I've got test labs asking for a hail impact tester: an air cannon with motor-driven aiming that shoots ice balls at a solar module, to IEC 61215-2, MQT 17. We'd build about 20 a year, each to one lab's order, so small changes mustn't cost us new tooling. It has to fire 25, 35 and 45 mm balls at 23.0, 27.2 and 30.7 m/s, within 5 % on speed and 10 mm on aim, at eleven stored points. A ball may be out of the freezer for 60 s at most before it hits. The labs test modules up to 2,000 x 1,134 mm and 50 kg, with frames 30 to 50 mm high, and every spot on the face must be reachable.

It stands indoors on a floor area 3.0 m wide and 2.3 m deep, under a 2.4 m ceiling, and weighs no more than 350 kg empty, because they'll wheel it about. They have a 220 V, 50 Hz, 10 A socket and shop air at 6 to 8 bar. Expect meltwater and flying ice. One person loads and runs it, and must not be able to have a hand in the gun when it closes or fires.

Building one should cost us under 12,000 euros, parts and labour. We have mills, lathes, saws, a press brake and welding benches, and nearby firms do castings, moulding, extrusion, laser cutting, printing, spinning, plating and coating. Tell me early if something in here fights something else.

## Design

**1. What the shot asks for**

The 45 mm ball sets the gun. It weighs 44 g and must leave at 30.7 m/s. Over a 250 mm run the mean force is 0.044 x 30.7² / (2 x 0.25) = 83 N, or 0.46 bar on a 48 mm bore. That is little pressure, so a short barrel will do. A 600 mm barrel would need less still, but it would lift the top from about 2.07 m to 2.45 m, over the ceiling.

The aim may be 10 mm off, which is coarse for a machine axis. The 60 s limit sets the speed.

**2. Move the gun and leave the module lying**

A fixed gun over a moving module is the simplest gun. But the table sweeps twice the module, 4.0 x 2.27 m before any frame, and the floor is 3.0 x 2.3 m. A standing module with a level gun must be lifted upright, and a bare ball will not settle in the breech.

So the module lies on two bearers and a portal carries a vertical gun over it. The module slides in through a front flap. The travels between the buffers are 2,026 x 1,200 mm, which is 13 mm past each end of a 2,000 mm module and about 33 mm past each side.

The bearers are 30 x 60 profile on edge. With 250 N at the middle of 1,830 mm, and 26.5 cm⁴, each sags about 1.7 mm, at 13 MPa against a yield of 170.

**3. A frame without tooling**

Posts and main rails are 60 x 60 slotted 6063 profile, joined by M8 screws into tapped cores. A welded steel frame would need a jig, machined seats and paint for each variant. Profile needs a saw and a drill, and that serves the cost limit. The slots also carry panes, clamps, cabinet and cable trays anywhere along their length.

Six levelling casters carry the machine. On an uneven floor two at opposite corners can carry nearly everything, (308 + 50) / 2 = 179 kg each with the module, against a rating of 250 kg.

A separate cabinet 600 wide would make the machine 3.12 m wide. Instead a 170 mm deep desk cabinet hangs on the right wall, for about 2.69 m in all.

**4. Two long axes at low cost**

- **Guides.** Each rail is an extruded body with two inset 6 mm hardened rods. A slider runs on four grooved rollers, two of them on eccentric bushes that take up play. Ground ball rails would want machined seats, and a 10 mm aim does not pay for them.
- **Drive.** A 20 mm ball screw 2.2 m long whirls at about 420 rpm. With a 10 mm lead, 250 mm/s needs 1,500 rpm. A 15 mm toothed belt on 20-tooth pulleys moves 100 mm a turn and needs 150 rpm.
- **X.** The NEMA 24 stepper gives 2.2 N m running, so 2.2 / 0.0159 = 138 N, about 130 N after losses. The carriage, an estimated 24 kg, needs 24 N at 1 m/s², plus friction. An upright shaft takes the drive to the lower rail.
- **Y.** Portal and carriage come to an estimated 72 kg. Direct drive would leave under twice the accelerating force, before friction. A 3:1 belt stage raises it to about 390 N at 150 mm/s. The pinion has its own shaft in two bearings, so the motor bears no belt pull.
- **No skew.** Two Y motors without encoders could lose step against each other. One motor drives both sides through a 12 mm cross shaft. At 195 N on the far rail the shaft twists 0.044 rad, which is 0.7 mm of lag.

**5. A breech that takes a bare ball**

The tank, firing valve and cap ride together on one plate, 100 mm up and down. Raised, they leave a gap through which the operator drops the ball. It lies on four rubber fingers, travels with the gun and is pushed through by the shot. A sabot would be one more thing to freeze, catch and pay for.

A 50 mm cylinder gives 1,963 mm² x 0.6 MPa = 1,180 N down at the lowest supply pressure. The seal ring encloses 2,376 mm², so the cap holds against about 5 bar. A normal shot peaks at an estimated 0.7 bar.

Each ball size has its own barrel, with a bore of 27, 37 or 48 mm. Every bore passes a ball 5 % over size. With no module in the machine, a set unscrews by hand and comes out downward. The two spares hang behind the cabinet.

**6. Tank and valve**

The tank holds about 2 litres and is welded from 304 tube and spun heads. At 7 bar the 2 mm shell sees 0.7 x 97.6 / 4 = 17 MPa. Its flat heads and the welds see more, at every filling: that stress must be worked out before release. A bought G1 1/2 diaphragm valve dumps it. With 100 ms opening, the estimated tank pressures are 2.1, 1.5 and 5.2 bar for the three balls, below the 6 bar supply. The smallest barrel bleeds air, so that its pressure is high enough to regulate.

**7. Keeping ice out and hands away**

- Two sealed light gates, 50 mm apart, time every ball. At 30.7 m/s it takes 1.63 ms, so two 10 µs response errors make 1.2 %.
- A clear polycarbonate hood under them shields them from splinters. The flattest ones pass under its edge at up to 25° and can clear the walls from mid-module, so the hood needs a brush skirt, which isn't in the model yet.
- The axes run, the breech closes and the gun fires only while two flat buttons, 420 mm apart, are held. Letting go stops the axes and raises the breech.
- Flap switch, stop button and key switch drop a safety relay. It cuts motor and valve power and vents the tank.
- Two trays of 1 mm aluminium lie between the bottom rails, or meltwater would drip to the floor and someone would slip. Eleven balls melt to at most 11 x 44 = 484 g, 0.2 mm deep on one tray, so a 12 mm rim is ample. Sheet this thin cannot span 1,830 mm, so it is bonded to six angle bars under the rails. They sag about 3 mm at the middle, where each tray has its drain. A hose from there to a flat pan or a floor drain has still to be added.

**8. How the pieces are made**

- Profiles: sawn, drilled and tapped.
- Blocks, sliders, bell, neck and shelves: milled 6061. At 20 a year no casting pattern pays.
- Most flat plates: laser-cut. Sheet brackets, drip trays and cabinet: laser-cut and bent.
- Barrels, bushes, flanges and pulley shafts: turned, with the bearing seats of each pulley shaft cut in one chucking.
- Bought: motors, belts, pulleys, bearings, rollers, Z guides, cylinder, valves, sensors, hinges, casters and most control gear.

**9. Leads and air**

The controls sit in the cabinet. The X motor cable, one signal cable, a switch lead and two 6 mm air tubes run through the Y chain and up a duct. The signal cable and the tubes go on through the X chain. A junction box on the gun splits the signal cable, so the chains need no lead for each sensor.

**10. Order of assembly and service**

1. Build the side frames and walls, join them on trestles, then fit the bearers and module clamps.
2. Lift in the cross shaft, then the Y rail units, and couple them. Fit the motor and the Y chain. Then screw the drip trays on from below, and the casters after them.
3. Stand the portal on its sliders, then mount the X units and the upright shaft.
4. Build the cannon on the bench and hang it on two saddles.
5. Hang the flap and cabinet, then lay leads and tubes.

The four rail belts are tensioned at the sliders, the reducer's belt by shifting its motor housing. The cabinet's side cover comes off with six screws.

**11. Check against the brief**

- Ball speeds within 5 %: to be tested. Valve scatter is estimated at 2 %.
- Aim within 10 mm: to be tested. A full motor step is 0.5 mm on X and 0.17 mm on Y.
- Eleven stored points: positions are held in the controller; program to be tested.
- 60 s: to be tested with an operator. Homing and the longest move take up to about 8 s each and closing 1.3 s, so about 42 s are left for loading and filling.
- Module 2,000 x 1,134 reached all over: met across the width, and along the module by 3 mm at each end. The limit switches trip 15 mm before the buffers, which alone would leave 1,996 mm of travel and miss 2 mm at each end. So the controller lets the gun creep 5 mm past each X switch, to 10 mm before the buffers: 2,026 - 2 x 10 = 2,006 mm, with centring the module to 3 mm and stopping in the last 10 mm to be tested. The centring needs an end stop, still to be drawn.
- Module of 50 kg: met, by the bearer figures above. Loading it alone is missed: ISO 11228-1 sets 25 kg for one person, so a lift table level with the bearers is needed.
- Frames 30 to 50 mm: met up to 40 mm. At 50 mm the M8 x 45 clamp screws miss their thread by 0.2 mm, so taller frames need M8 x 60, and above 43 mm longer jaw springs too. The hood passes only 3 mm over them at 50 mm, and sag and tolerances have yet to be taken off.
- Floor 3.0 x 2.3 m: met, about 2.69 x 2.02 m with the flap shut, and 2.21 m deep while it swings open.
- Ceiling 2.4 m: met, about 2.07 m.
- 350 kg: met by an estimate of 308 kg, of which the drip trays and their bars make 18 kg; to be weighed.
- 220 V, 10 A: met at about 450 W. Air at 6 to 8 bar: the largest ball needs an estimated 5.2 bar; filling from 6 bar to be tested.
- Hands clear of breech and shot: two-hand control provided, but not yet safe. Against hand and elbow of one arm, ISO 13851 wants 550 mm between the buttons, or shields: fit shields. The breech comes within about 0.4 m of them, so its stopping time must be checked by ISO 13855; to be tested with the stop circuit.
- No new tooling for small changes: met, as new lengths and holes need only saw and drill.
- 12,000 euros: not costed; parts and hours are to be priced first. Stock profile, roller rails, steppers and the absence of casting and moulding tools serve it.

Weak spots, all but the first open against the brief:

- Modules 2,278 mm long do not go between the Y rails.
- The axes have no encoders, so a lost step shows only at homing; the controller must then void the last shot.
- A jammed ball could put 5.2 bar under the cap, 1,240 N, which is close to lifting it against the cylinder's 1,180 N and about 100 N of weight. A jam at 7 bar, 1,663 N, would lift it, so a safe hold is missed. The cylinder must be a 63 mm one: 3,117 mm² x 0.6 MPa = 1,870 N. Its brackets and the shelves have to be worked out for that force. Four M6 screws hold the brackets in upright slots by friction alone, at about 470 N each, and the spine bends under the cap's force, which shifts the aim.
- The walls end 820 mm above the floor. They catch low splinters but do not stop an arm reaching over, so the moving axes need their own risk assessment. The motors' contactor hangs on the two-hand relay, so that the axes run only while both buttons are held; they home after each loading, as counted in the 60 s. That is to keep the operator's hands away, but not a second person's: higher walls or a light curtain must be agreed with the buyer.
- Drops that run down the outside of the rails and the flap miss the drip trays and have to be wiped up. So do drops that run down the inside of the rails, through the 1 mm gap beside the trays' rims.

The model that follows still has the 50 mm cylinder. No machine goes out before the 63 mm one and its brackets are settled.

design.py (build123d, millimetres) builds the pieces and their assembly, and ends with product, the parts list, where each made piece names the folder of its shop programs. Its other words: bodies: what moves as one, the first standing still; joins: how the copies of a body hold; joints: a tree, each at 0 in the pose drawn; holds_by: the pair that keeps a setting, or hand, or load; stops: copies that meet at the end of a range; couples: gears, screws, belts and cables; followers: pushed along until they touch; springs: their two ends; cables: drawn only; order: each copy with the way it comes from, and how far; show: about six seconds of the product at work; comes_out: pulls right out; bends: pressed aside as the other moves; carries: the load of its use; yearly: how many are made in a year; spec: the ratings, loads, sizes and flows of such a product; drives: what moves each axis; tools: tool points with their payload. Part 1 of 5:

FILE: design.py
"""Hail impact tester: an air cannon on a belt-driven gantry fires ice balls at a lying solar module."""

from collections import defaultdict
from math import atan2, cos, degrees, hypot, pi, radians, sin, sqrt, tan
from typing import NamedTuple

from build123d import *


X, Y, Z = Vector(1, 0, 0), Vector(0, 1, 0), Vector(0, 0, 1)
BOTH = (-1, 1)
CUT = Mode.SUBTRACT

# Standard sizes
METRIC = {3: (0.5, 3.4, 6), 4: (0.7, 4.5, 7.5), 5: (0.8, 5.5, 9.5), 6: (1, 6.6, 11), 8: (1.25, 9, 14), 12: (1.75, 13.5, 20)}  # pitch, clearance hole, counterbore
CAP_HEAD = {3: (5.5, 2.5), 4: (7, 3), 5: (8.5, 4), 6: (10, 5), 8: (13, 6)}  # ISO 4762: head, key
BUTTON_HEAD = {3: (5.7, 2), 4: (7.6, 2.5), 5: (9.5, 3), 6: (10.5, 4), 8: (14, 5)}  # ISO 7380: head, key
G18, G18_PITCH = 9.728, 0.907  # ISO 228 G1/8
G14, G14_PITCH = 13.157, 1.337  # ISO 228 G1/4
G112, G112_PITCH = 47.8, 2.309  # ISO 228 G1 1/2
SLOT = {25: (6.3, 2, 12, 7.5, 5), 30: (8.3, 2.5, 16, 9, 6.8), 40: (8.3, 4.3, 20, 12.5, 6.8)}  # by series: mouth, lip, room, depth, core hole
MOTOR_W, MOTOR_L, MOTOR_BOLTS, MOTOR_PILOT, MOTOR_SHAFT, MOTOR_SHAFT_L = 60, 88, 47.14, 38.1, 10, 30  # NEMA 24
MOTOR_FRONT, MOTOR_REAR, ROTOR_D = 10, 11, 36
PRESS, SLIP = 0.02, 0.02  # interference of a pressed seat, play of a slipped or bonded one
BUTTON_HOLE = 22.5  # IEC 60947-5-1
DIN_W, DIN_H = 35, 7.5  # EN 60715 top-hat rail

# Bay
BAY_W, BAY_D, POST = 2400, 1830, 60  # clear between the posts
BASE_Z, MIDDLE_TOP, RIM_Z = 90, 518, 820
CELL, BEAM = 30, 40  # profile series of the bay and of the portal
POST_X, POST_Y = (BAY_W + POST) / 2, (BAY_D + POST) / 2
SLOT_OFF = CELL / 2  # a 60 profile's slots, off its middle
BOTTOM_Z, MIDDLE_Z, TOP_Z, RIM_BAR_Z = BASE_Z + POST / 2, MIDDLE_TOP - POST / 2, RIM_Z - POST / 2, RIM_Z - CELL / 2
BEARER_X = 440
STUD_X, STUD_L = 400, MIDDLE_Z - BOTTOM_Z - POST
WALL_H = RIM_Z - CELL - MIDDLE_TOP
REAR_PANES, SIDE_PANES, PANE_T, PANE_PLAY = 5, 3, 8, 0.4
REAR_PITCH, SIDE_PITCH = (BAY_W + CELL) / REAR_PANES, (BAY_D + CELL) / SIDE_PANES
CASTER_PLATE, CASTER_PLATE_T, CASTER_IN = 90, 12, 15
CASTER_H, CASTER_WHEEL, CASTER_TRAIL, CASTER_FOOT_X = BASE_Z - CASTER_PLATE_T, 50, 33, -16
WEEP_D = 6
DRIP_TRAY, DRIP_T, DRIP_DRAIN_X = (BAY_W / 2 - 2, BAY_D - 2, 12), 1, -200  # two trays side by side; the rim stays under the cables on the right rail
DRIP_BAR, DRIP_BARS, DRIP_BORE = (25, 25, 4), (6, 400), 10  # the bars' section, their number and pitch

MODULE_W, MODULE_T, MODULE_Y, FRAME_RANGE = 1134, 35, -85, (30, 50)
MODULE_CLAMP, CLAMP_FOOT_Y, JAW_SCREW_Y, JAW, JAW_PLAY = (30, 64, 32), 26, 10, (80, 40, 6), 0.2
PAD_W, PAD_T, PAD_SQUEEZE = 9, 6, 0.8
JAW_SPRING, SPRING_SEAT = (15, 1, 4, 33), (16, 6)  # outside, wire, active coils, free length; the seat's diameter and depth

# Flap
FLAP_CELL, FLAP_PANES, FLAP_PITCH, STILE_L, FLAP_PANE_T = 25, 5, 474, 162, 6
FLAP_W = FLAP_PANES * FLAP_PITCH + FLAP_CELL
FRONT_Y = -BAY_D / 2 - POST
HINGE_X, HINGE_W, HINGE_T, HINGE_BOLTS = (-950, -293, 293, 950), 50, 5, 30
FLAP_Z = MIDDLE_TOP + (HINGE_BOLTS - FLAP_CELL) / 2
FLAP_TOP_Z = FLAP_Z + 2.5 * FLAP_CELL + STILE_L
HANDLE_X, HANDLE_BOLTS, CATCH_X, FLAP_SWITCH_X = 277, 93, 600, 1000
NAME_PLATE, LEGEND_PLATE = (172, 104, 1), (32, 8, 1)

# Rail unit: x along it, y across, z up from its back. Inside
RAIL_W, RAIL_H, X_RAIL_L, Y_RAIL_L = 45, 24.5, 2180, 1720  # the lengths between the end blocks
GUARD_T, KEY_HOLE_X = 1, 200
CHANNEL_W, CHANNEL_Z, RETURN_W, RETURN_Z = 31, 10.5, 24, (2.5, 8.5)
ROD_D, ROD_Y, ROD_Z, ROD_OUT = 6, 16.5, 19, 4
PORT_Y, PORT_Z, GROOVE_Z, GROOVE_TOP, GROOVE_DEPTH = 17.25, 5.5, 8, 13.5, 2.8  # the groove's lower flank slopes at 45 degrees
BELT_PITCH, BELT_W, BELT_T, BELT_CORD = 5, 15, 1.7, 0.57  # HTD 5M: back above the teeth, cords above the pulley
TOOTH_W, TOOTH_H, GRIP_TEETH, BELT_SQUEEZE = 3, 2.2, 6, 0.2
PULLEY_TEETH, PINION_TEETH, WHEEL_TEETH, REDUCER_BELT_TEETH = 20, 16, 48, 64
BLOCK_L, BLOCK_H, AXIS_X, AXIS_Z = 46, 45, 23, 21
POCKET_W, POCKET_H, POCKET_L, POCKET_R = 24, 39, 42, 5.5
TEETH_W, PULLEY_W, PULLEY_RIM, PINION_RIM, PULLEY_PLAY = 16, 19, 35, 30, 0.2
SHAFT_D, BEARING_D, BEARING_W, BEARING_Y, BEARING_RIM, RECESS_D = 12, 21, 5, 20, 1.1, 26  # F6801
RECESS_DEPTH, JOURNAL_D = RAIL_W / 2 - BEARING_Y + BEARING_RIM, SHAFT_D - SLIP
FACE_BOLTS = (38, 18)  # for the motor bell or the reducer
COLLAR_D, CLIP_GROOVE, CLIP_W, FLAT_DEPTH, FLAT_L = 14.5, 11.5, 1.2, 1, 13  # DIN 471 groove
COUPLING_D, COUPLING_L, COUPLING_Y, COUPLING_SCREW, SHAFT_GAP = 32, 33, 47.5, 9, 3
STUB_Y = COUPLING_Y - SHAFT_GAP / 2
BUFFER, BUFFER_OUT, SPACER_D, SPACER_RIM = (22, 24, 6), 4, 6, 1
SLIDER_Z, SLIDER_T, SLIDER_END, SLIDER_BOLTS = 25.2, 13, 73, (40, 28)
SLIDER_TOP = SLIDER_Z + SLIDER_T
GRIP_L, GRIP_H, GRIP_BOLTS, TENSION_GAP, TENSION_Y = GRIP_TEETH * BELT_PITCH, 14, 24, 5, 17.5
GRIP_X = SLIDER_END - GRIP_L / 2
SLIDER_NOSE = SLIDER_END - GRIP_L - TENSION_GAP
ROLLER_D, ROLLER_W, ROLLER_HUB, ROLLER_Y, FIXED_X, ECCENTRIC_X = 17, 8, 10, 6, 29, 10  # SG15
BUSH_D, BUSH_L, BUSH_RIM, BUSH_RIM_T, THROW = 12, 8, 15, 2.5, 0.75
CLAMP_L, CLAMP_T, CLAMP_TAIL, CLAMP_HEEL, CLAMP_TOE, CLAMP_GAP, CLAMP_BOLTS, RELIEF_FROM = 56, 6.5, 34, 4, 12.5, 0.5, 30, -1
RELIEF_DEPTH = (RAIL_W - BEAM) / 2 + CLAMP_GAP
X_CLAMPS, Y_CLAMPS = (5, 508), (3, 790)  # pairs on a rail, and their pitch
SWITCH_PLATE_L, SWITCH_PLATE_SPAN, SWITCH_PLATE_BOLTS, SWITCH_IN = 36, (-29, 18), 18, 19
X_SWITCH, Y_SWITCH = X_RAIL_L / 2 - SWITCH_IN, Y_RAIL_L / 2 - SWITCH_IN  # they trip 15 before the buffer
SWITCH_BOLTS, SWITCH_Z, SWITCH_T = 11, 11, 7  # the sensing face begins 9.5 above the rail, and the belt clamp passes it at 4

# Portal
PORTAL_X, PORTAL_SPAN, PORTAL_Y, PORTAL_TOP = -15, 2330, -255, 1878  # off centre: the Y chain runs along the right wall
LEFT_X, RIGHT_X = PORTAL_X - PORTAL_SPAN / 2, PORTAL_X + PORTAL_SPAN / 2
UPRIGHT_Y = PORTAL_Y + BEAM / 2
LOWER_Z, UPPER_Z = 948, 1565
BEAM_LEVELS = (LOWER_Z, UPPER_Z, PORTAL_TOP - 26)
Y_RAIL_Y, Y_RAIL_Z = -8, MIDDLE_TOP + BEAM
SUPPORT, SUPPORT_L, SUPPORT_Y, SUPPORT_BOLTS = (60, 60, 8), 60, 320, 36  # two angles under each rail bearer
FOOT_Y, FOOT_L, FOOT_T, SLIDER_SPAN = -360, 440, 20, 366
FOOT_Z = Y_RAIL_Z + SLIDER_TOP
FOOT_TOP = FOOT_Z + FOOT_T
BRACE_W, BRACE_D, BRACE_LEAN, BRACE_TOP, BRACE_NOSE, BRACE_SEAT, BRACE_BOLTS = 20, 40, 16, 1500, 20, 52, (12, 42)
BRACE_RUN = BRACE_D / cos(radians(BRACE_LEAN))
BRACE_H = BRACE_TOP - FOOT_TOP
BRACE_TOE = BRACE_NOSE + (BRACE_H - BRACE_SEAT) * tan(radians(BRACE_LEAN))
GUSSET_T, GUSSET_H, GUSSET_FRONT, GUSSET_REAR = 6, 310, 150, 80
KNEE_W, KNEE_T, KNEE_RUN, KNEE_ANGLE = 30, 6, 136, 66
KNEE_L = KNEE_RUN / cos(radians(KNEE_ANGLE))
DUCT_W, DUCT_D, DUCT_WALL, DUCT_Z, DUCT_L, DUCT_Y = 35, 80, 2, 855, 768, -205
X_TRAVEL = X_RAIL_L - 2 * (SLIDER_END + BUFFER_OUT)
Y_TRAVEL = Y_RAIL_L - 2 * (SLIDER_END + BUFFER_OUT) - SLIDER_SPAN

# Drives
BELL_H, BELL_FLANGE, BELL_NECK, BELL_BORE, BELL_FLOOR, SPIGOT_L, PILOT_DEPTH = 57.5, 10, (46, 42), 33.5, 6, 2, 2
NECK_L, NECK_LIP, NECK_SHOULDER, EAR_T, EAR_BOLTS, EAR_SLOT, NECK_SHIFT = 33, 2, 29, 8, (76, 40), 6, 2.5  # the neck shifts either way to tension the reducer's belt
NECK_BEARING, PINION_COLLAR, PINION_BORE, COLLAR_SCREWS = (20, 32, 7), 23, 10, (13, 20)  # 6804
CASE_T, CASE_FLOOR, CASE_R, CASE_ROOMS, CASE_WINDOW, COVER_T = 23.5, 4.5, 46, (41, 19), 37, 2
WHEEL_Z, WHEEL_HUB, KEY_W, KEY_L, KEY_DEPTH = 5.3, 13.5, 4, 12, 2.5
BELT_SPARE = (REDUCER_BELT_TEETH - (WHEEL_TEETH + PINION_TEETH) / 2) * BELT_PITCH
CENTRES = (BELT_SPARE + sqrt(BELT_SPARE**2 - 2 * ((WHEEL_TEETH - PINION_TEETH) * BELT_PITCH / pi) ** 2)) / 4
CROSS_Y, CROSS_Z = Y_RAIL_Y + Y_RAIL_L / 2 + AXIS_X, Y_RAIL_Z + AXIS_Z
PEDESTAL_H, PEDESTAL_T, PEDESTAL_FOOT, PEDESTAL_BORE = CROSS_Z - MIDDLE_TOP, 16, 8, 24
CROSS_SHAFT_L = PORTAL_SPAN - 2 * (STUB_Y + SHAFT_GAP)
UPRIGHT_SHAFT_L = UPPER_Z - LOWER_Z - 2 * (STUB_Y + SHAFT_GAP)

LINK, CHAIN_H, CHAIN_W, CHAIN_IN_W, CHAIN_IN_H, CHAIN_END_L, CHAIN_END_T, CHAIN_ROOF_T = 35, 24, 42, 32, 18, 42, 3, 8.5
CHAIN_BOLTS = ((22, -12), (34, -12))
X_BENDS = (0,) * 39 + (3, 3, 2, 25, 51, 49, 40.5) + (0,) * 13 + (0.5,) + (1,) * 6 + (0, 0)
Y_BENDS = (0,) * 15 + (45,) * 4 + (0,) * 3
X_TRAY, X_TRAY_L, X_TRAY_Z = (50, 40, 4), 2340, 1594
Y_TRAY, Y_TRAY_L, Y_TRAYS = (25, 25, 4), 436, (250 - SUPPORT_Y, -250 - SUPPORT_Y)  # one on each side of a bearer support
X_CHAIN_AT = Vector(1110, PORTAL_Y + BEAM + 26, X_TRAY_Z + CHAIN_H / 2)
Y_CHAIN_AT = Vector(BAY_W / 2 + 3, 95, MIDDLE_TOP + CHAIN_H / 2)
LANES = (-12, -4.5, 1, 6, 12.3)  # motor, signal and switch leads and two air tubes, across a chain
ARM_T, ARM_H = 4, 45

# Cannon: x and y from the middle of the spine's face, z from the floor
GUN_X, GUN_Y = 460, -85
SADDLE, SADDLE_BOLTS = (76, 100, 30), (2 * CELL, 84)
SPINE_Y = PORTAL_Y - SLIDER_TOP - SADDLE[2] - CELL
SPINE_Z, SPINE_TOP = 745, 2048
LOWER_STRIP, MIDDLE_STRIP, UPPER_STRIP = (SPINE_Z, 1126), (1630, 1694), (1730, 1944)
STROKE = 100
GUIDE_Z, GUIDE_L, GUIDE_PITCH, GUIDE_W, GUIDE_H = 1128, 500, 40, 15, 10  # MGN15
RUNNER, RUNNER_H, RUNNER_BOLTS, RUNNER_LEVELS = (32, 43), 16, (25, 20), (1255, 1585)
PLATE_W, PLATE_H, PLATE_T, PLATE_Z = 160, 505, 10, 1124
PLATE_Y = -RUNNER_H - PLATE_T
REACH = GUN_Y - PLATE_Y  # the bore, from the tank plate's face
SHELF, TOP_SHELF, TOP_SHELF_Z = (120, 112, 22), (100, 85, 15), 1611
CHEEK_T, CHEEK_L, CHEEK_H = 10, 85, 48
CHEEK_X = (SHELF[0] - CHEEK_T) / 2 - 2
SHELF_TOP = PLATE_Z + SHELF[2]
TANK_D, TANK_WALL, TANK_Z, TANK_TOP, HEAD_H, KNUCKLE, HEAD_HOLE = 101.6, 2, 1319, 1606, 24, 20, 40
SHELL_L = TANK_TOP - TANK_Z - 2 * HEAD_H
BOSS_D, BOSS_L, BOSS_OUT, GAUGE_Z, FILL_Z, TANK_PIN = 20, 16, 62, 1360, 1427, 20
VALVE_Z, VALVE_L, VALVE_LIFT, VALVE_SEAT, AIR_BORE, PIPE_GRIP = 1236, 136, 9, 27, 34, 18
OUTLET_D, OUTLET_T, OUTLET_SPIGOT, OUTLET_BOLTS = 90, 6, 44, 54
CAP_D, CAP_T, CAP_STEP, CAP_H, CAP_SOCKET, RING_BOLTS = 102, 11, 80, 23, 11, 63
SEAL, SEAL_PATH, SEAL_GROOVE = (50, 3), 55, (4, 2.25)  # O-ring bore and cord; the groove's mean diameter, width and depth
BREECH_Z, FLANGE_T, FLANGE_GAP = PLATE_Z - CAP_H - STROKE, 20, 0.3  # the flange bears on the guard's collar alone
CAP_MOUTH, BREECH_MOUTH, BREECH_LIP, BREECH_THREAD, FINE_PITCH, RUN_OUT = 38, 48, 5, 60, 1.5, 3
HOLDER_W, HOLDER_H, HOLDER_BOLTS = 126, 55, (CELL, 30)
HOLDER_TOP = BREECH_Z - FLANGE_T
GUARD_D, GUARD_BORE, GUARD_L, GUARD_COLLAR, COLLAR_T = 74, 68, 226, 80, 3
VENT_D, VENT_Z, VENT_PITCH, VENT_ROWS, VENTS_ROUND = 7, 901, 12, 9, 12
CALIBRES, BALL = {25: (27, 39, 42), 35: (37, 48, 52), 45: (48, 60, 64)}, 45  # by ball: bore, thread and outside of its barrel; the one fitted
CHAMBER_D, CHAMBER_L, CHAMBER_DEPTH, CHAMBER_SPIGOT, CHAMBER_TOP = 67.5, 53, 37, 16, BREECH_Z - BREECH_LIP
RETAINER_T, RETAINER_SQUEEZE, RETAINER_HOLE, FINGER_W, FINGERS, FINGER_ROOM = 2, 0.3, 0.8, 0.32, 4, (6, 11)  # hole and width as shares of the ball
BARREL_L, BLEED_D, BLEED_LEVELS, BLEEDS_ROUND = 220, 10, (-40, -56), 6
GATE_CHANNEL, GATE_CHANNEL_L = (100, 50, 5), 90
GATE_Y, GATE_GAP, GATE_ARM, GATE_DROPS, GATE_BOLTS = 65, 80, 10, (35, 85), 18  # from the bore, and from the spine's end
LASER_Y = CELL / 2 - GUN_Y  # the controller takes this offset off an aimed point
HOOD_D, HOOD_WALL, HOOD_L, HOOD_PLATE_T, HOOD_HOLE, HOOD_BOLT_Y = 150, 3, 52, 6, 70, 81
CYLINDER_W, CYLINDER_L, CYLINDER_CAP, CYLINDER_BORE, CYLINDER_BOLTS, CYLINDER_Y, CYLINDER_Z = 62, 218, 26, 50, 48, -45, 1728
CYLINDER_STROKE, CYLINDER_NOSE, PISTON_H, REED_OFF = 125, 38, 34, 12  # a reed switch senses so far above its middle
PISTON = (CYLINDER_L - CYLINDER_CAP - PISTON_H, CYLINDER_L - CYLINDER_CAP)
PISTON_ROD, ROD_THREAD, ROD_PITCH, JOINT_Z, JOINT_L = 20, 16, 1.5, 1692, 44
ANGLE_W, ANGLE_T, ANGLE_H, REED_LEVELS = 78, 4, 32, [sum(PISTON) / 2 - REED_OFF - drop for drop in (STROKE, 0)]
MANIFOLD, MANIFOLD_Z, MANIFOLD_PORTS = (76, 32, 24), 2000, 30
JUNCTION_Z, PILOT_VALVE_Z = 1860, 1995

# Cabinet: from its front inner lower corner
CABINET_AT = Vector(BAY_W / 2 + POST, FRONT_Y, BASE_Z)
CABINET_W, CABINET_D, CABINET_H, DESK_SLOPE, SHEET, LIP = 170, 510, 728, 20, 1.5, 22
CORNER = 2 * SHEET
EAVES = CABINET_H - (CABINET_W - 2 * CORNER) * tan(radians(DESK_SLOPE))
DESK_W = (CABINET_W - 2 * CORNER) / cos(radians(DESK_SLOPE))
PANEL_X, STOP_Z, KEY_Z, DIAL_LEVELS, KNOB_LEVELS = 78, 594, 517, (305, 170), (245, 110)
LEGEND_LEVELS = (630, 339, 268, 204, 132)
DIAL_HOLE, KNOB_HOLE, GLAND_HOLE, BULKHEAD_HOLE = 42.5, 30.5, 16.3, 14.3
GLAND_Y, GLAND_Z = (240, 294, 348, 402), 110
BULKHEAD_X, BULKHEAD_Z, MAINS_AT, FILTER_AT, FAN_AT, FAN_BOLTS = (25, 55), 85, (120, 60), (100, 170), (100, 262), 71.5
SCREEN_AT, SCREEN_HOLE, BUTTONS_AT = (92, 150), (93, 119), ((38, 366), (38, 293))
FIRE_BUTTONS_AT = ((125, 45), (125, CABINET_D - 45))  # ISO 13851: too far apart for one hand
DOOR_BOLTS = [(y, z) for y in (10, CABINET_D - 10) for z in (40, 335, 630)]
CHASSIS, CHASSIS_AT, CHASSIS_X = (390, 460, 2), (290, 390), 12
CHASSIS_BOLTS = (CHASSIS[0] - 20, CHASSIS[1] - 20)
SWITCH_AT, EARTH_AT, COVER_EARTH_AT = (138, 570), (200, 90), (180, 290)
RACK, RACK_Z, SPARES_AT = (140, 105, 25, 3), 470, {25: (-35, 66), 35: (35, 66)}  # the barrels that are not in use

# Mounting plate, from its middle
DIN_L, DIN_Y = 360, 165
DIN_GEAR = {"Terminal row": (-145, 60, 50, 45), "Controller": (-48, 130, 90, 75), "Safety relay": (31, 22.5, 99, 114),
            "Contactor": (67, 45, 77, 85), "Control supply": (114, 40, 90, 100), "Two hand relay": (148, 22.5, 99, 114)}  # x, width, height, depth
DRIVER, DRIVERS_AT = (52, 130, 97), ((90, 10), (160, 10))
POWER_SUPPLY, POWER_AT = (215, 100, 30), (60, -160)
LINE_FILTER, FILTER_PLACE = (46, 64, 30), (5, 10)
BOARD, BOARD_AT, BOARD_BOLTS, BOARD_LIFT = (100, 76, 1.6), (-115, 10), (90, 66), 8
BOARD_PLUGS = {"supply": (-33, 1), "safety": (-19, 1), "bus": (30, 1), "fill": (-33, -1), "cannon": (10, -1)}  # x, and the upper or lower edge
FILL_VALVE_AT = (-130, -150)


# ---- Features that many pieces share


class Bore(NamedTuple):
    """A hole from its mouth along a direction: tapped if it has a pitch, with a counterbore (d, depth) or a countersink (d)."""

    at: Vector
    along: Vector
    d: float
    depth: float
    blind: bool = False
    pitch: float = 0
    head: tuple = ()
    sink: float = 0
    fit: bool = False

    @property
    def core(self):
        return round(self.d - self.pitch + 0.01, 1)

    @property
    def drilled(self):
        return self.depth + 3 * self.pitch * self.blind


def plain(d, at, along, depth, **more):
    return Bore(Vector(at), along, d, depth, **more)


def clear(m, at, along, depth, head=0):
    return plain(METRIC[m][1], at, along, depth, head=(METRIC[m][2], head) if head else ())


def sunk(m, at, along, depth):
    return plain(METRIC[m][1], at, along, depth, sink=2.24 * m)


def tapped(m, at, along, depth, blind=True, pitch=0):
    return plain(m, at, along, depth, blind=blind, pitch=pitch or METRIC[m][0])


def corners(a, b=None):
    return [(i * a / 2, j * (b or a) / 2) for i in BOTH for j in BOTH]


def row(count, pitch):
    return [(k - (count - 1) / 2) * pitch for k in range(count)]


def facing(at, z, x=None):
    return Plane(Vector(at), x_dir=x, z_dir=z).location


def block(xs, ys, zs, mode=Mode.ADD):
    """A box between limits; a single number is a width about zero."""
    spans = [sorted(s) if isinstance(s, tuple) else (-s / 2, s / 2) for s in (xs, ys, zs)]
    with Locations(tuple((a + b) / 2 for a, b in spans)):
        Box(*(b - a for a, b in spans), mode=mode)


def boss(d, start, end, along=Z, at=(0, 0, 0), mode=Mode.ADD):
    with Locations(facing(Vector(at) + along * (start + end) / 2, along)):
        Cylinder(d / 2, abs(end - start), mode=mode)


def hexagon(flats, start, end, along=Z, mode=Mode.ADD):
    with BuildSketch(Plane(along * start, z_dir=along)) as section:
        RegularPolygon(flats / 2, 6, major_radius=False)
    extrude(section.sketch, end - start, mode=mode)


def prism(points, plane, start, end, mode=Mode.ADD):
    with BuildSketch(plane.offset(start)) as section:
        Polygon(*points, align=None)
    extrude(section.sketch, end - start, dir=plane.z_dir, mode=mode)


def turned(outside, inside=()):
    """A body round Z; each side is a list of (diameter, z) from the bottom up."""
    inside = inside or [(0, outside[0][1]), (0, outside[-1][1])]
    with BuildSketch(Plane.XZ) as section:
        Polygon(*[(d / 2, z) for d, z in [*outside, *reversed(inside)]], align=None)
    revolve(section.sketch, Axis.Z)


def drill(holes):
    down = dict(align=(Align.CENTER, Align.CENTER, Align.MIN), mode=CUT)
    for kind in dict.fromkeys(h[2:] for h in holes):
        alike = [h for h in holes if h[2:] == kind]
        h = alike[0]
        with Locations(*[facing(h.at, h.along) for h in alike]):
            Cylinder(h.d / 2, h.depth, **down)
            if h.drilled > h.depth:
                Cylinder(h.core / 2, h.drilled, **down)
            if h.head:
                Cylinder(h.head[0] / 2, h.head[1], **down)
            if h.sink:
                Cone(h.sink / 2, h.d / 2, (h.sink - h.d) / 2, **down)


def plate(size, holes=(), corner=0):
    with BuildPart() as part:
        block(size[0], size[1], (0, size[2]))
        if corner:
            fillet(part.edges().filter_by(Axis.Z), corner)
        drill(holes)
    return part.part


def ring(outer, inner, length):
    with BuildPart() as part:
        boss(outer, 0, length)
        boss(inner, 0, length, mode=CUT)
    return part.part


def round_piece(sides, holes=()):
    with BuildPart() as part:
        turned(*sides)
        drill(holes)
    return part.part


class Bracket(NamedTuple):
    """Sheet bent once about X at a radius of one thickness: one leg lies on z = 0 along +y, the other stands on y = 0."""

    width: float
    lying: float
    standing: float
    t: float
    holes: list


def bent(b):
    with BuildPart() as part:
        with BuildSketch(Plane.YZ) as section:
            Polygon((0, 0), (b.lying, 0), (b.lying, b.t), (b.t, b.t), (b.t, b.standing), (0, b.standing), align=None)
            fillet(section.vertices().sort_by_distance((b.t, b.t, 0))[0], b.t)
            fillet(section.vertices().sort_by_distance((0, 0, 0))[0], 2 * b.t)
        extrude(amount=b.width / 2, both=True)
        drill(b.holes)
    return part.part


class Bar(NamedTuple):
    """A length of slotted profile about its middle, with so many cells of its series across."""

    axis: str
    cell: int
    cells: tuple
    length: float
    holes: list


def slotted_section(cell, cells):
    mouth, lip, room, depth, core = SLOT[cell]
    w, h = cell * cells[0], cell * cells[1]
    half = [(mouth / 2 + 0.5, 0), (mouth / 2, 0.5), (mouth / 2, lip), (room / 2, lip), (room / 2, depth - (room - mouth) / 2), (mouth / 2, depth)]
    wide = 0.3 * cell
    quarter = [(depth, mouth / 2), (depth - wide + mouth / 2, wide)]
    upper = quarter + [(-u, v) for u, v in reversed(quarter)]
    with BuildSketch() as section:
        RectangleRounded(w, h, 2)
        with Locations(*[Pos(u, s * h / 2) * Rot(Z=90 + 90 * s) for u in row(cells[0], cell) for s in BOTH],
                       *[Pos(s * w / 2, v) * Rot(Z=90 * s) for v in row(cells[1], cell) for s in BOTH]):
            Polygon(*half, *[(-u, v) for u, v in reversed(half)], align=None, mode=CUT)
        with GridLocations(cell, cell, *cells):
            Circle(core / 2, mode=CUT)
        if max(cells) > 1:
            with Locations(*[Pos(u, v) for u in row(cells[0] - 1, cell) for v in row(cells[1], cell)],
                           *[Pos(u, v) * Rot(Z=90) for u in row(cells[0], cell) for v in row(cells[1] - 1, cell)]):
                Polygon(*upper, *[(-u, -v) for u, v in upper], align=None, mode=CUT)
        if min(cells) > 1:
            Rectangle(cell, 2 * depth, mode=CUT)
            Rectangle(2 * depth, cell, mode=CUT)
    return section.sketch


ACROSS = {"X": Plane.YZ, "Y": Plane.ZX, "Z": Plane.XY}


def slotted(bar):
    with BuildPart() as part:
        extrude(ACROSS[bar.axis].offset(-bar.length / 2) * slotted_section(bar.cell, bar.cells), bar.length)
        drill(bar.holes)
    return part.part


def end_tapped(axis, cell, cells, length, holes=(), cores=((0, 0),), m=8):
    """A bar whose named cores are tapped at both ends."""
    plane = ACROSS[axis]
    ends = [tapped(m, plane.from_local_coords((u, v, s * length / 2)), plane.z_dir * -s, 3 * m) for s in BOTH for u, v in cores]
    return Bar(axis, cell, cells, length, [*ends, *holes])


def web_hole(at, along, size):
    """For an M8 screw between two slots; the head bears on the far wall."""
    return plain(METRIC[8][1], Vector(at) - along * size / 2, along, size, head=(18, size - CELL / 5))


def cross_hole(at, along, size, cell=CELL, m=8, head=0):
    """For an end screw through a bar, by a point on its middle plane; the head bears on the slot's floor."""
    return clear(m, Vector(at) - along * size / 2, along, size, head or SLOT[cell][3])


def tip_d(teeth):
    return round(teeth * BELT_PITCH / pi - 2 * BELT_CORD, 1)


def toothed(teeth, start, end):
    with BuildSketch(Plane.XY.offset(start)) as section:
        Circle(tip_d(teeth) / 2)
        with PolarLocations(tip_d(teeth) / 2 - 0.55, teeth):
            Circle(1.65, mode=CUT)
    extrude(section.sketch, end - start)


def wrap(big, small, centres):
    """The outline of a belt round two circles, the big one at the origin and the small one on +y."""
    s = (big - small) / centres
    c = sqrt(1 - s * s)
    with BuildSketch() as outline:
        with BuildLine():
            ThreePointArc((-big * c, big * s), (0, -big), (big * c, big * s))
            ThreePointArc((small * c, centres + small * s), (0, centres + small), (-small * c, centres + small * s))
            for side in BOTH:
                Line((side * big * c, big * s), (side * small * c, centres + small * s))
        make_face()
    return outline.sketch


def belt(big, small, centres):
    # The belt's back, without its teeth
    with BuildPart() as part:
        extrude(wrap(big + BELT_T, small + BELT_T, centres), BELT_W / 2, both=True)
        extrude(wrap(big, small, centres), BELT_W / 2, both=True, mode=CUT)
    return part.part


# ---- Bay

LOWER_CORES = [(s * SLOT_OFF, -SLOT_OFF) for s in BOTH]  # long rails take the lower cores and side rails the upper, so that the screws pass in the post
UPPER_CORES = [(SLOT_OFF, s * SLOT_OFF) for s in BOTH]
REAR_DIVIDERS, SIDE_DIVIDERS = row(REAR_PANES - 1, REAR_PITCH), row(SIDE_PANES - 1, SIDE_PITCH)
MIDDLE_STUD_HOLES = [web_hole((s * STUD_X, 0, 0), -Z, POST) for s in BOTH]
BEARER_HOLES = [cross_hole((s * BEARER_X, 0, SLOT_OFF), Y, POST) for s in BOTH]
REAR_DIVIDER_HOLES = [cross_hole((x, -SLOT_OFF, 0), Z, POST) for x in REAR_DIVIDERS]
SIDE_STUD_HOLES = [web_hole((0, 0, 0), -Z, POST)]
SIDE_DIVIDER_HOLES = [cross_hole((SLOT_OFF, y, 0), Z, POST) for y in SIDE_DIVIDERS]

LONG_BOTTOM_RAIL = end_tapped("X", CELL, (2, 2), BAY_W, [web_hole((s * STUD_X, 0, 0), Z, POST) for s in BOTH], LOWER_CORES)
FRONT_MIDDLE_RAIL = end_tapped("X", CELL, (2, 2), BAY_W, MIDDLE_STUD_HOLES + BEARER_HOLES, LOWER_CORES)
REAR_MIDDLE_RAIL = end_tapped("X", CELL, (2, 2), BAY_W, MIDDLE_STUD_HOLES + BEARER_HOLES + REAR_DIVIDER_HOLES, LOWER_CORES)
FRONT_TOP_RAIL = end_tapped("X", CELL, (2, 2), BAY_W, cores=LOWER_CORES)
SIDE_BOTTOM_RAIL = end_tapped("Y", CELL, (2, 2), BAY_D, [web_hole((0, 0, 0), Z, POST)], UPPER_CORES)
SIDE_MIDDLE_RAIL = end_tapped("Y", CELL, (2, 2), BAY_D, SIDE_STUD_HOLES + SIDE_DIVIDER_HOLES, UPPER_CORES)
REAR_RIM_BAR = end_tapped("X", CELL, (1, 1), BAY_W, [cross_hole((x, 0, 0), -Z, CELL) for x in REAR_DIVIDERS])
SIDE_RIM_BAR = end_tapped("Y", CELL, (1, 1), BAY_D, [cross_hole((0, y, 0), -Z, CELL) for y in SIDE_DIVIDERS])
FRAME_STUD = end_tapped("Z", BEAM, (1, 1), STUD_L)
WALL_DIVIDER = end_tapped("Z", CELL, (1, 1), WALL_H)
MODULE_BEARER = end_tapped("Y", CELL, (2, 1), BAY_D, cores=[(SLOT_OFF, 0)])  # flush with the front rail
RAIL_BEARER = Bar("X", BEAM, (1, 1), BAY_D + POST, [cross_hole((s * (POST_Y - SLOT_OFF), 0, 0), -Z, BEAM, m=6, head=13) for s in BOTH])
POST_Z = (BASE_Z + RIM_Z) / 2


def post(sx, sy):
    """The post at that corner; its screws come from the two outer faces."""
    deep = CELL + SLOT[CELL][3]
    long_levels = (BOTTOM_Z, MIDDLE_Z, TOP_Z) if sy < 0 else (BOTTOM_Z, MIDDLE_Z)
    holes = [cross_hole((0, s * SLOT_OFF, z - SLOT_OFF - POST_Z), X * -sx, POST) for z in long_levels for s in BOTH]
    holes += [cross_hole((s * SLOT_OFF, 0, z + SLOT_OFF - POST_Z), Y * -sy, POST) for z in (BOTTOM_Z, MIDDLE_Z) for s in BOTH]
    holes += [cross_hole((sx * SLOT_OFF, 0, RIM_BAR_Z - POST_Z), Y * -sy, POST, head=deep if sy > 0 else 0)]
    if sy > 0:
        holes += [cross_hole((0, SLOT_OFF, RIM_BAR_Z - POST_Z), X * -sx, POST, head=deep)]
    return Bar("Z", CELL, (2, 2), RIM_Z - BASE_Z, holes)


FRONT_LEFT_POST, FRONT_RIGHT_POST, REAR_LEFT_POST, REAR_RIGHT_POST = post(-1, -1), post(1, -1), post(-1, 1), post(1, 1)


def make_front_left_post():
    return slotted(FRONT_LEFT_POST)


def make_front_right_post():
    return slotted(FRONT_RIGHT_POST)


def make_rear_left_post():
    return slotted(REAR_LEFT_POST)


def make_rear_right_post():
    return slotted(REAR_RIGHT_POST)


def make_long_bottom_rail():
    return slotted(LONG_BOTTOM_RAIL)


def make_front_middle_rail():
    return slotted(FRONT_MIDDLE_RAIL)


def make_rear_middle_rail():
    return slotted(REAR_MIDDLE_RAIL)


def make_front_top_rail():
    return slotted(FRONT_TOP_RAIL)


def make_side_bottom_rail():
    return slotted(SIDE_BOTTOM_RAIL)


def make_side_middle_rail():
    return slotted(SIDE_MIDDLE_RAIL)


def make_rear_rim_bar():
    return slotted(REAR_RIM_BAR)


def make_side_rim_bar():
    return slotted(SIDE_RIM_BAR)


def make_frame_stud():
    return slotted(FRAME_STUD)


def make_wall_divider():
    return slotted(WALL_DIVIDER)


def make_module_bearer():
    return slotted(MODULE_BEARER)


def make_rail_bearer():
    return slotted(RAIL_BEARER)


def pane(pitch, height, cell, t):
    """It stands on the floor of the lower slot, with room to grow in the other three."""
    depth = SLOT[cell][3]
    return plate((pitch - cell + 2 * (depth - PANE_PLAY), height + 2 * depth - PANE_PLAY, t), corner=2)


def make_rear_pane():
    return pane(REAR_PITCH, WALL_H, CELL, PANE_T)


def make_side_pane():
    return pane(SIDE_PITCH, WALL_H, CELL, PANE_T)


def end_cap(size, cores):
    with BuildPart() as part:
        block(size, size, (0, 3))
        fillet(part.edges().filter_by(Axis.Z), 2)
        for at in cores:
            boss(SLOT[CELL][4] + 2 * PRESS, -6, 0, at=at)
    return part.part


def make_post_cap():
    return end_cap(POST, corners(CELL))


CASTER_THREAD = tapped(12, (0, 0, 0), Z, CASTER_PLATE_T, blind=False)
CORNER_PLATE_HOLES = [clear(6, at, Z, CASTER_PLATE_T, 7.5) for at in ((-33, 0, 0), (0, -33, 0))] + [CASTER_THREAD]
MIDDLE_PLATE_HOLES = [clear(6, (s * 33, 0, 0), Z, CASTER_PLATE_T, 7.5) for s in BOTH] + [CASTER_THREAD]


def make_corner_plate():
    return plate((CASTER_PLATE, CASTER_PLATE, CASTER_PLATE_T), CORNER_PLATE_HOLES, 3)


def make_middle_plate():
    return plate((CASTER_PLATE, CASTER_PLATE, CASTER_PLATE_T), MIDDLE_PLATE_HOLES, 3)


def make_caster_body():
    with BuildPart() as part:
        for z, x, a, b in ((14, 3, 45, 31), (32, 3, 49, 36), (70, -2, 37, 32)):
            with BuildSketch(Plane.XY.offset(z)), Locations((x, 0)):
                Ellipse(a, b)
        loft()
        boss(54, 70, CASTER_H - 4)
        hexagon(46, CASTER_H - 4, CASTER_H)
        boss(12, CASTER_H, CASTER_H + 11)
        block((7, 70), 27, (0, 53), CUT)
        boss(44, 0, 60, at=(CASTER_FOOT_X, 0), mode=CUT)
        block((-60, CASTER_FOOT_X), 38, (34, 58), CUT)
        boss(12, 60, 68, at=(CASTER_FOOT_X, 0), mode=CUT)
        boss(8, -40, 40, Y, (CASTER_TRAIL, 0, CASTER_WHEEL / 2), CUT)
    return part.part


def make_caster_wheel():
    with BuildPart() as part:
        boss(CASTER_WHEEL, -12.5, 12.5, Y)
        fillet(part.edges().filter_by(GeomType.CIRCLE), 3)
        boss(8, -30, 30, Y)
    return part.part


def make_caster_foot():
    with BuildPart() as part:
        turned([(42, 0), (42, 12), (36, 18), (36, 44), (12, 44), (12, 68)])
    return part.part


def make_caster_thumbwheel():
    with BuildPart() as part:
        with BuildSketch(Plane.XY.offset(50)):
            Circle(21)
            with PolarLocations(22, 12):
                Circle(3, mode=CUT)
            Circle(6, mode=CUT)
        extrude(amount=10)
    return part.part


JAW_Y, JAW_TOP = MODULE_CLAMP[1] + JAW_PLAY + JAW[2], MODULE_T + PAD_T - PAD_SQUEEZE + JAW[2]
SPRING_Z = MODULE_CLAMP[2] - SPRING_SEAT[1]
SPRING_FITTED = JAW_TOP - JAW[2] - SPRING_Z
MODULE_CLAMP_SCREWS = [clear(6, (0, CLAMP_FOOT_Y, MODULE_CLAMP[2]), -Z, MODULE_CLAMP[2], 10)]
MODULE_CLAMP_HOLES = [*MODULE_CLAMP_SCREWS, plain(SPRING_SEAT[0], (0, JAW_SCREW_Y, MODULE_CLAMP[2]), -Z, SPRING_SEAT[1], blind=True),
                      tapped(8, (0, JAW_SCREW_Y, SPRING_Z), -Z, SPRING_Z, blind=False)]
JAW_SCREWS = [clear(8, (0, JAW_Y - JAW_SCREW_Y, 0), -Z, JAW[2])]
CLAMP_JAW_HOLES = [*JAW_SCREWS, clear(6, (0, JAW_Y - CLAMP_FOOT_Y, 0), -Z, JAW[2])]  # the key's way to the foot screw: the front clamps lift off for loading


def make_module_clamp():
    """The module's frame lies against its face y = 0, and the jaw's leg bears on its back; the long heel keeps the pull on the foot screw low."""
    with BuildPart() as part:
        block(MODULE_CLAMP[0], (0, MODULE_CLAMP[1]), (0, MODULE_CLAMP[2]))
        drill(MODULE_CLAMP_HOLES)
    return part.part


def make_clamp_jaw():
    return tray(JAW, MODULE_CLAMP[0], CLAMP_JAW_HOLES)


def make_jaw_spring():
    """Lifts the loosened jaw, so that a module slides under it."""
    return ring(JAW_SPRING[0], JAW_SPRING[0] - 2 * JAW_SPRING[1], SPRING_FITTED)


def make_module_pad():
    return plate((MODULE_CLAMP[0], PAD_W, PAD_T))


SUPPORT_SCREWS = [clear(6, (x, SUPPORT[2], -SLOT_OFF), -Y, SUPPORT[2]) for x in row(2, SUPPORT_BOLTS)]
SUPPORT_BEARER_SCREWS = [clear(6, (0, BAY_W / 2 - abs(x), -SUPPORT[2]), Z, SUPPORT[2]) for x in (LEFT_X, RIGHT_X)]


def make_bearer_support():
    return tray(SUPPORT, SUPPORT_L, SUPPORT_SCREWS + SUPPORT_BEARER_SCREWS)


DRIP_BAR_SCREWS = [clear(6, (s * (POST_Y - SLOT_OFF), 14.5, -DRIP_BAR[2]), Z, DRIP_BAR[2]) for s in BOTH]
DRIP_TRAY_HOLES = [plain(DRIP_BORE, (DRIP_DRAIN_X, 0, 0), Z, DRIP_T)]


def make_drip_bar():
    return tray(DRIP_BAR, BAY_D + POST, DRIP_BAR_SCREWS)


def make_drip_tray():
    """Folded up on four sides, with welded corners."""
    w, d, h = DRIP_TRAY
    with BuildPart() as part:
        block(w, d, (0, h))
        block(w - 2 * DRIP_T, d - 2 * DRIP_T, (DRIP_T, h), CUT)
        drill(DRIP_TRAY_HOLES)
    return part.part


def make_drip_drain():
    """Bonded under the tray, so that its flange dams no water."""
    return round_piece(([(12, -25), (13, -23), (13, -3), (36, -3), (36, 0)], [(DRIP_BORE, -25), (DRIP_BORE, 0)]))


def make_drip_cap():
    """Bonded to the left tray's rim, it covers the gap to the right one's."""
    with BuildPart() as part:
        block((-1 - 2 * DRIP_T, 4), DRIP_TRAY[1] - 6, (-7, 1))
        block((-1 - DRIP_T, 3), DRIP_TRAY[1], (-7, 0), CUT)
    return part.part


# ---- Flap

STILES = row(FLAP_PANES + 1, FLAP_PITCH)
FLAP_BOTTOM_BAR = Bar("X", FLAP_CELL, (1, 2), FLAP_W, [*[cross_hole((x, 0, 0), Z, 2 * FLAP_CELL, FLAP_CELL, 6) for x in STILES],
                                                       *[plain(WEEP_D, (x, -FLAP_CELL / 2, -FLAP_CELL / 2), Y, FLAP_CELL / 2, blind=True) for x in STILES]])
FLAP_TOP_BAR = Bar("X", FLAP_CELL, (1, 1), FLAP_W, [cross_hole((x, 0, 0), -Z, FLAP_CELL, FLAP_CELL, 6) for x in STILES])
FLAP_STILE = end_tapped("Z", FLAP_CELL, (1, 1), STILE_L, m=6)


def make_flap_bottom_bar():
    return slotted(FLAP_BOTTOM_BAR)


def make_flap_top_bar():
    return slotted(FLAP_TOP_BAR)


def make_flap_stile():
    return slotted(FLAP_STILE)


def make_flap_pane():
    return pane(FLAP_PITCH, STILE_L, FLAP_CELL, FLAP_PANE_T)


def make_name_plate():
    return plate(NAME_PLATE, corner=2)


def leaf_holes(side):
    return [sunk(5, (s * HINGE_BOLTS / 2, side * HINGE_BOLTS / 2, 0), -Z, HINGE_T) for s in BOTH]


def hinge_leaf(side):
    block(HINGE_W, (0, side * HINGE_W / 2), (-HINGE_T, 0))
    boss(2 * HINGE_T - 0.4, -HINGE_W / 2, HINGE_W / 2, X)
    drill(leaf_holes(side))


def make_fixed_hinge_leaf():
    with BuildPart() as part:
        hinge_leaf(-1)
        block(24.2, 11, 11, CUT)
        boss(5, -13, 13, X)
    return part.part


def make_moving_hinge_leaf():
    with BuildPart() as part:
        hinge_leaf(1)
        for s in BOTH:
            block((s * 12, s * HINGE_W), 11, 11, CUT)
        boss(5.1, -13, 13, X, mode=CUT)
    return part.part


HANDLE_HOLES = [clear(5, (s * HANDLE_BOLTS / 2, 0, 36), -Z, 36, 12.5) for s in BOTH]


def make_handle():
    half = HANDLE_BOLTS / 2
    with BuildPart() as part:
        with BuildSketch(Plane.XZ) as bow:
            Polygon((-half, 0), (8 - half, 0), (14 - half, 25), (half - 14, 25), (half - 8, 0), (half, 0), (half, 35), (-half, 35), align=None)
            fillet(bow.vertices().filter_by_position(Axis.Y, 20, 40), 9)
        extrude(amount=7.5, both=True)
        for s in BOTH:
            boss(18, 0, 27, at=(s * half, 0))
        drill(HANDLE_HOLES)
    return part.part


CATCH_H, STRIKE_T = 22, 4
CATCH_REACH = POST - SLOT_OFF - FLAP_CELL - STRIKE_T
CATCH_HOLES = [clear(6, (s * 15, 0, CATCH_H), -Z, CATCH_H, 13.5) for s in BOTH]
STRIKE_HOLES = [sunk(5, (0, 0, STRIKE_T), -Z, STRIKE_T)]


def make_magnetic_catch():
    return plate((48, 2 * CATCH_REACH, CATCH_H), CATCH_HOLES, 2)


def make_catch_strike():
    return plate((40, 20, STRIKE_T), STRIKE_HOLES, 2)


def make_flap_switch():
    return plate((60, 2 * CATCH_REACH + 4, CATCH_H), CATCH_HOLES, 2)


# ---- Rail units

BELT_Z = AXIS_Z + tip_d(PULLEY_TEETH) / 2


def rail_section():
    groove = [(0, GROOVE_Z), (0, GROOVE_TOP), (GROOVE_DEPTH, GROOVE_TOP), (GROOVE_DEPTH, GROOVE_Z + GROOVE_DEPTH)]
    with BuildSketch() as section:
        with Locations((0, RAIL_H / 2)):
            RectangleRounded(RAIL_W, RAIL_H, 1)
        with Locations((0, sum(RETURN_Z) / 2)):
            RectangleRounded(RETURN_W, RETURN_Z[1] - RETURN_Z[0], 1, mode=CUT)
        with Locations((0, CHANNEL_Z)):
            Rectangle(CHANNEL_W, RAIL_H, align=(Align.CENTER, Align.MIN), mode=CUT)
        for s in BOTH:
            with Locations((s * ROD_Y, ROD_Z)):
                Circle(ROD_D / 2, mode=CUT)  # the lips are rolled down onto the rod
            with Locations((s * PORT_Y, PORT_Z)):
                Circle(1.65, mode=CUT)
            Polygon(*[(s * (RAIL_W / 2 - depth), z) for depth, z in groove[::s]], align=None, mode=CUT)
    return section.sketch


def rail_holes(length):
    """Screw ports, and the ways for the key that locks the eccentric rollers."""
    return [*[tapped(4, (x, y, PORT_Z), -X if x > 0 else X, 12) for x, y in corners(length - 2 * GUARD_T, 2 * PORT_Y)],
            *[plain(5, (KEY_HOLE_X, s * ROLLER_Y, 0), Z, CHANNEL_Z) for s in BOTH]]


def rail_body(length):
    with BuildPart() as part:
        extrude(Plane.YZ * rail_section(), length / 2 - GUARD_T, both=True)
        drill(rail_holes(length))
    return part.part


def guide_rod(length):
    with BuildPart() as part:
        boss(ROD_D, -length / 2 - ROD_OUT, length / 2 + ROD_OUT, X)
        chamfer(part.edges().filter_by(GeomType.CIRCLE), 0.5)
    return part.part


def make_x_rail_body():
    return rail_body(X_RAIL_L)


def make_y_rail_body():
    return rail_body(Y_RAIL_L)


def make_x_guide_rod():
    return guide_rod(X_RAIL_L)


def make_y_guide_rod():
    return guide_rod(Y_RAIL_L)


def make_x_belt():
    return belt(BELT_Z - AXIS_Z, BELT_Z - AXIS_Z, X_RAIL_L + 2 * AXIS_X)


def make_y_belt():
    return belt(BELT_Z - AXIS_Z, BELT_Z - AXIS_Z, Y_RAIL_L + 2 * AXIS_X)


def make_nip_guard():
    """Lies between rail and end block, and keeps fingers from the pulley."""
    with BuildPart() as part:
        with BuildSketch():
            with Locations((0, BLOCK_H / 2)):
                RectangleRounded(RAIL_W, BLOCK_H, 2)
            with Locations((0, BELT_Z), (0, 2 * AXIS_Z - BELT_Z)):
                RectangleRounded(BELT_W + 4, 6, 1, mode=CUT)
        extrude(amount=GUARD_T)
        drill([hole for s in BOTH for hole in (clear(4, (s * PORT_Y, PORT_Z, 0), Z, GUARD_T), clear(6, (s * ROD_Y, ROD_Z, 0), Z, GUARD_T))])
    return part.part


BUFFER_X = BUFFER[0] / 2 - BUFFER_OUT
BUFFER_HOLES = [plain(SPACER_D, (0, s * 5.5, BUFFER[2]), -Z, BUFFER[2]) for s in BOTH]
BLOCK_SCREWS = [clear(4, (BLOCK_L, s * PORT_Y, PORT_Z), -X, BLOCK_L, 5) for s in BOTH]
END_BLOCK_HOLES = [
    *BLOCK_SCREWS,
    plain(BEARING_D + SLIP, (AXIS_X, RAIL_W / 2, AXIS_Z), -Y, RAIL_W, fit=True),
    *[plain(RECESS_D, (AXIS_X, s * RAIL_W / 2, AXIS_Z), Y * -s, RECESS_DEPTH, blind=True) for s in BOTH],
    *[plain(ROD_D + 0.3, (0, s * ROD_Y, ROD_Z), X, ROD_OUT + 1, blind=True) for s in BOTH],
    *[tapped(4, (AXIS_X + u, s * RAIL_W / 2, AXIS_Z + v), Y * -s, 10) for s in BOTH for u, v in corners(*FACE_BOLTS)],
    *[tapped(3, (BUFFER_X, h.at.Y, BLOCK_H), -Z, 5.5, blind=False) for h in BUFFER_HOLES],
    plain(5.5, (AXIS_X, 0, BLOCK_H), -Z, 5.5),  # the way to the pulley's set screw
]


def make_end_block():
    with BuildPart() as part:
        block((0, BLOCK_L), RAIL_W, (0, BLOCK_H))
        chamfer(part.edges().filter_by(Axis.X), 1)
        with BuildSketch(Plane.YZ), Locations((0, AXIS_Z)):
            RectangleRounded(POCKET_W, POCKET_H, POCKET_R)
        extrude(amount=POCKET_L, mode=CUT)
        drill(END_BLOCK_HOLES)
    return part.part


def make_end_buffer():
    return plate(BUFFER, BUFFER_HOLES, 2)


def make_buffer_spacer():
    top = BUFFER[2] + SPACER_RIM
    return round_piece(([(SPACER_D, 0), (SPACER_D, BUFFER[2]), (9, BUFFER[2]), (9, top)], [(3.2, 0), (3.2, top)]))


def make_flanged_bearing_outer():
    with BuildPart() as part:
        turned([(BEARING_D - 0.6, 0), (BEARING_D, 0.3), (BEARING_D, BEARING_W - BEARING_RIM), (23, BEARING_W - BEARING_RIM), (23, BEARING_W)],
               [(15, 0), (15, BEARING_W - 0.4), (19, BEARING_W - 0.4), (19, BEARING_W)])
    return part.part


def make_flanged_bearing_inner():
    return ring(14.9, SHAFT_D, BEARING_W)


def make_circlip():
    with BuildPart() as part:
        boss(15.5, 0, 1)
        boss(CLIP_GROOVE, 0, 1, mode=CUT)
        block((0, 10), 2, (0, 1), CUT)
    return part.part


PULLEY_HOLES, PINION_HOLES = ([tapped(5, (tip_d(teeth) / 2, 0, 0), -X, 10.5, blind=False)] for teeth in (PULLEY_TEETH, PINION_TEETH))
PULLEY_SPACER = COLLAR_D, SHAFT_D + 0.2, BEARING_Y - BEARING_W - PULLEY_W / 2 - PULLEY_PLAY


def flanged_pulley(teeth, rim, bore, holes):
    with BuildPart() as part:
        toothed(teeth, -TEETH_W / 2, TEETH_W / 2)
        for s in BOTH:
            boss(rim, s * TEETH_W / 2, s * PULLEY_W / 2)
        boss(bore, -PULLEY_W, PULLEY_W, mode=CUT)
        drill(holes)
    return part.part

def make_pulley():
    return flanged_pulley(PULLEY_TEETH, PULLEY_RIM, SHAFT_D, PULLEY_HOLES)


def make_pulley_spacer():
    return ring(*PULLEY_SPACER)


def clip_groove(z):
    return [(JOURNAL_D, z), (CLIP_GROOVE, z), (CLIP_GROOVE, z + CLIP_W), (JOURNAL_D, z + CLIP_W)]


def shaft_outline(tail, collar_end, nose=0, groove=()):
    """A pulley shaft about the rail's middle: a circlip behind one bearing, a collar before the other."""
    outline = [(JOURNAL_D - 1, -tail), (JOURNAL_D, 0.5 - tail), *clip_groove(-BEARING_Y - CLIP_W), (JOURNAL_D, BEARING_Y), (COLLAR_D, BEARING_Y)]
    if not nose:
        return outline + [(COLLAR_D, collar_end - 0.5), (COLLAR_D - 1, collar_end)]
    return outline + [(COLLAR_D, collar_end), (JOURNAL_D, collar_end), *groove, (JOURNAL_D, nose - 0.5), (JOURNAL_D - 1, nose)]


CHEEK_Y = RAIL_W / 2
KEY_Y = CHEEK_Y + WHEEL_Z + WHEEL_HUB / 2
PULLEY_FLAT, NOSE_FLAT, TAIL_FLAT = (-FLAT_L / 2, FLAT_L / 2), (STUB_Y - FLAT_L, STUB_Y), (-STUB_Y, FLAT_L - STUB_Y)
IDLER_SHAFT = shaft_outline(CHEEK_Y + 1, CHEEK_Y), [PULLEY_FLAT]
STUB_SHAFT = shaft_outline(CHEEK_Y + 1, CHEEK_Y, STUB_Y), [PULLEY_FLAT, NOSE_FLAT]
THROUGH_SHAFT = shaft_outline(STUB_Y, CHEEK_Y, STUB_Y), [TAIL_FLAT, PULLEY_FLAT, NOSE_FLAT]
REDUCER_SHAFT = shaft_outline(STUB_Y, CHEEK_Y + WHEEL_Z, CHEEK_Y + CASE_T - 0.5, clip_groove(CHEEK_Y + WHEEL_Z + WHEEL_HUB)), [TAIL_FLAT, PULLEY_FLAT]


def link_shaft(length):
    end = length / 2
    return [(SHAFT_D, -end), (SHAFT_D, end)], [(-end, FLAT_L - end), (end - FLAT_L, end)]


UPRIGHT_SHAFT, CROSS_SHAFT = link_shaft(UPRIGHT_SHAFT_L), link_shaft(CROSS_SHAFT_L)


def shaft(outline, flats):
    with BuildPart() as part:
        turned(outline)
        for span in flats:
            block((SHAFT_D / 2 - FLAT_DEPTH, SHAFT_D), SHAFT_D, span, CUT)
    return part.part


def make_idler_shaft():
    return shaft(*IDLER_SHAFT)


def make_stub_shaft():
    return shaft(*STUB_SHAFT)


def make_through_shaft():
    return shaft(*THROUGH_SHAFT)


def make_reducer_shaft():
    blank = shaft(*REDUCER_SHAFT)
    with BuildPart() as part:
        add(blank)
        with BuildSketch(Plane.YZ.offset(SHAFT_D / 2 - KEY_DEPTH)), Locations((0, KEY_Y)):
            SlotOverall(KEY_L, KEY_W, rotation=90)  # DIN 6885 A
        extrude(amount=KEY_W, mode=CUT)
    return part.part


def make_upright_shaft():
    return shaft(*UPRIGHT_SHAFT)


def make_cross_shaft():
    return shaft(*CROSS_SHAFT)


def make_parallel_key():
    with BuildPart() as part:
        with BuildSketch():
            SlotOverall(KEY_L, KEY_W)
        extrude(amount=KEY_W)
    return part.part


BELT_BED = BELT_Z - SLIDER_Z
TENSION_Z, BELT_WAY, BELT_GROOVE, GRIP_STEP = 5, BELT_W + 5, BELT_W + 0.6, GRIP_L + 0.5 - SLIDER_END
BUSH_SEAT = BUSH_L + 0.3
GRIP_TAPS = [tapped(3, (0, s * GRIP_BOLTS / 2, BELT_BED), -Z, BELT_BED, blind=False) for s in BOTH]
SLIDER_PLATE_HOLES = [
    *[tapped(5, (x, y, SLIDER_T), -Z, SLIDER_T, blind=False) for x, y in corners(*SLIDER_BOLTS)],
    *[tapped(5, (s * FIXED_X, -ROLLER_Y, 0), Z, SLIDER_T, blind=False) for s in BOTH],
    *[plain(BUSH_D, (s * (ECCENTRIC_X - THROW), ROLLER_Y, SLIDER_T), -Z, SLIDER_T, head=(BUSH_RIM + 0.5, SLIDER_T - BUSH_SEAT), fit=True) for s in BOTH],
    *[h._replace(at=h.at - X * GRIP_X) for h in GRIP_TAPS],
    *[tapped(4, (SLIDER_NOSE, s * TENSION_Y, TENSION_Z), -X, 14) for s in BOTH],
]
TOOTH_GROOVES = row(GRIP_TEETH, BELT_PITCH)


def tooth_grooves(x):
    """The bed that takes the teeth of the belt's end."""
    with BuildSketch(Plane.XY.offset(BELT_BED)) as grooves, Locations(*[(x + u, 0) for u in TOOTH_GROOVES]):
        SlotCenterToCenter(BELT_W, TOOTH_W, rotation=90)
    extrude(grooves.sketch, -TOOTH_H, mode=CUT)


def make_slider_plate():
    with BuildPart() as part:
        block((-SLIDER_END, SLIDER_NOSE), RAIL_W, (0, SLIDER_T))
        chamfer(part.edges().filter_by(Axis.Z), 1)
        block(2 * SLIDER_END, BELT_WAY, (BELT_BED, SLIDER_T), CUT)
        block((-SLIDER_END, GRIP_STEP), RAIL_W, (BELT_BED, SLIDER_T), CUT)
        tooth_grooves(-GRIP_X)
        drill(SLIDER_PLATE_HOLES)
    return part.part


TENSION_SCREWS = [clear(4, (GRIP_L / 2, s * TENSION_Y, TENSION_Z), -X, GRIP_L, 8.5) for s in BOTH]
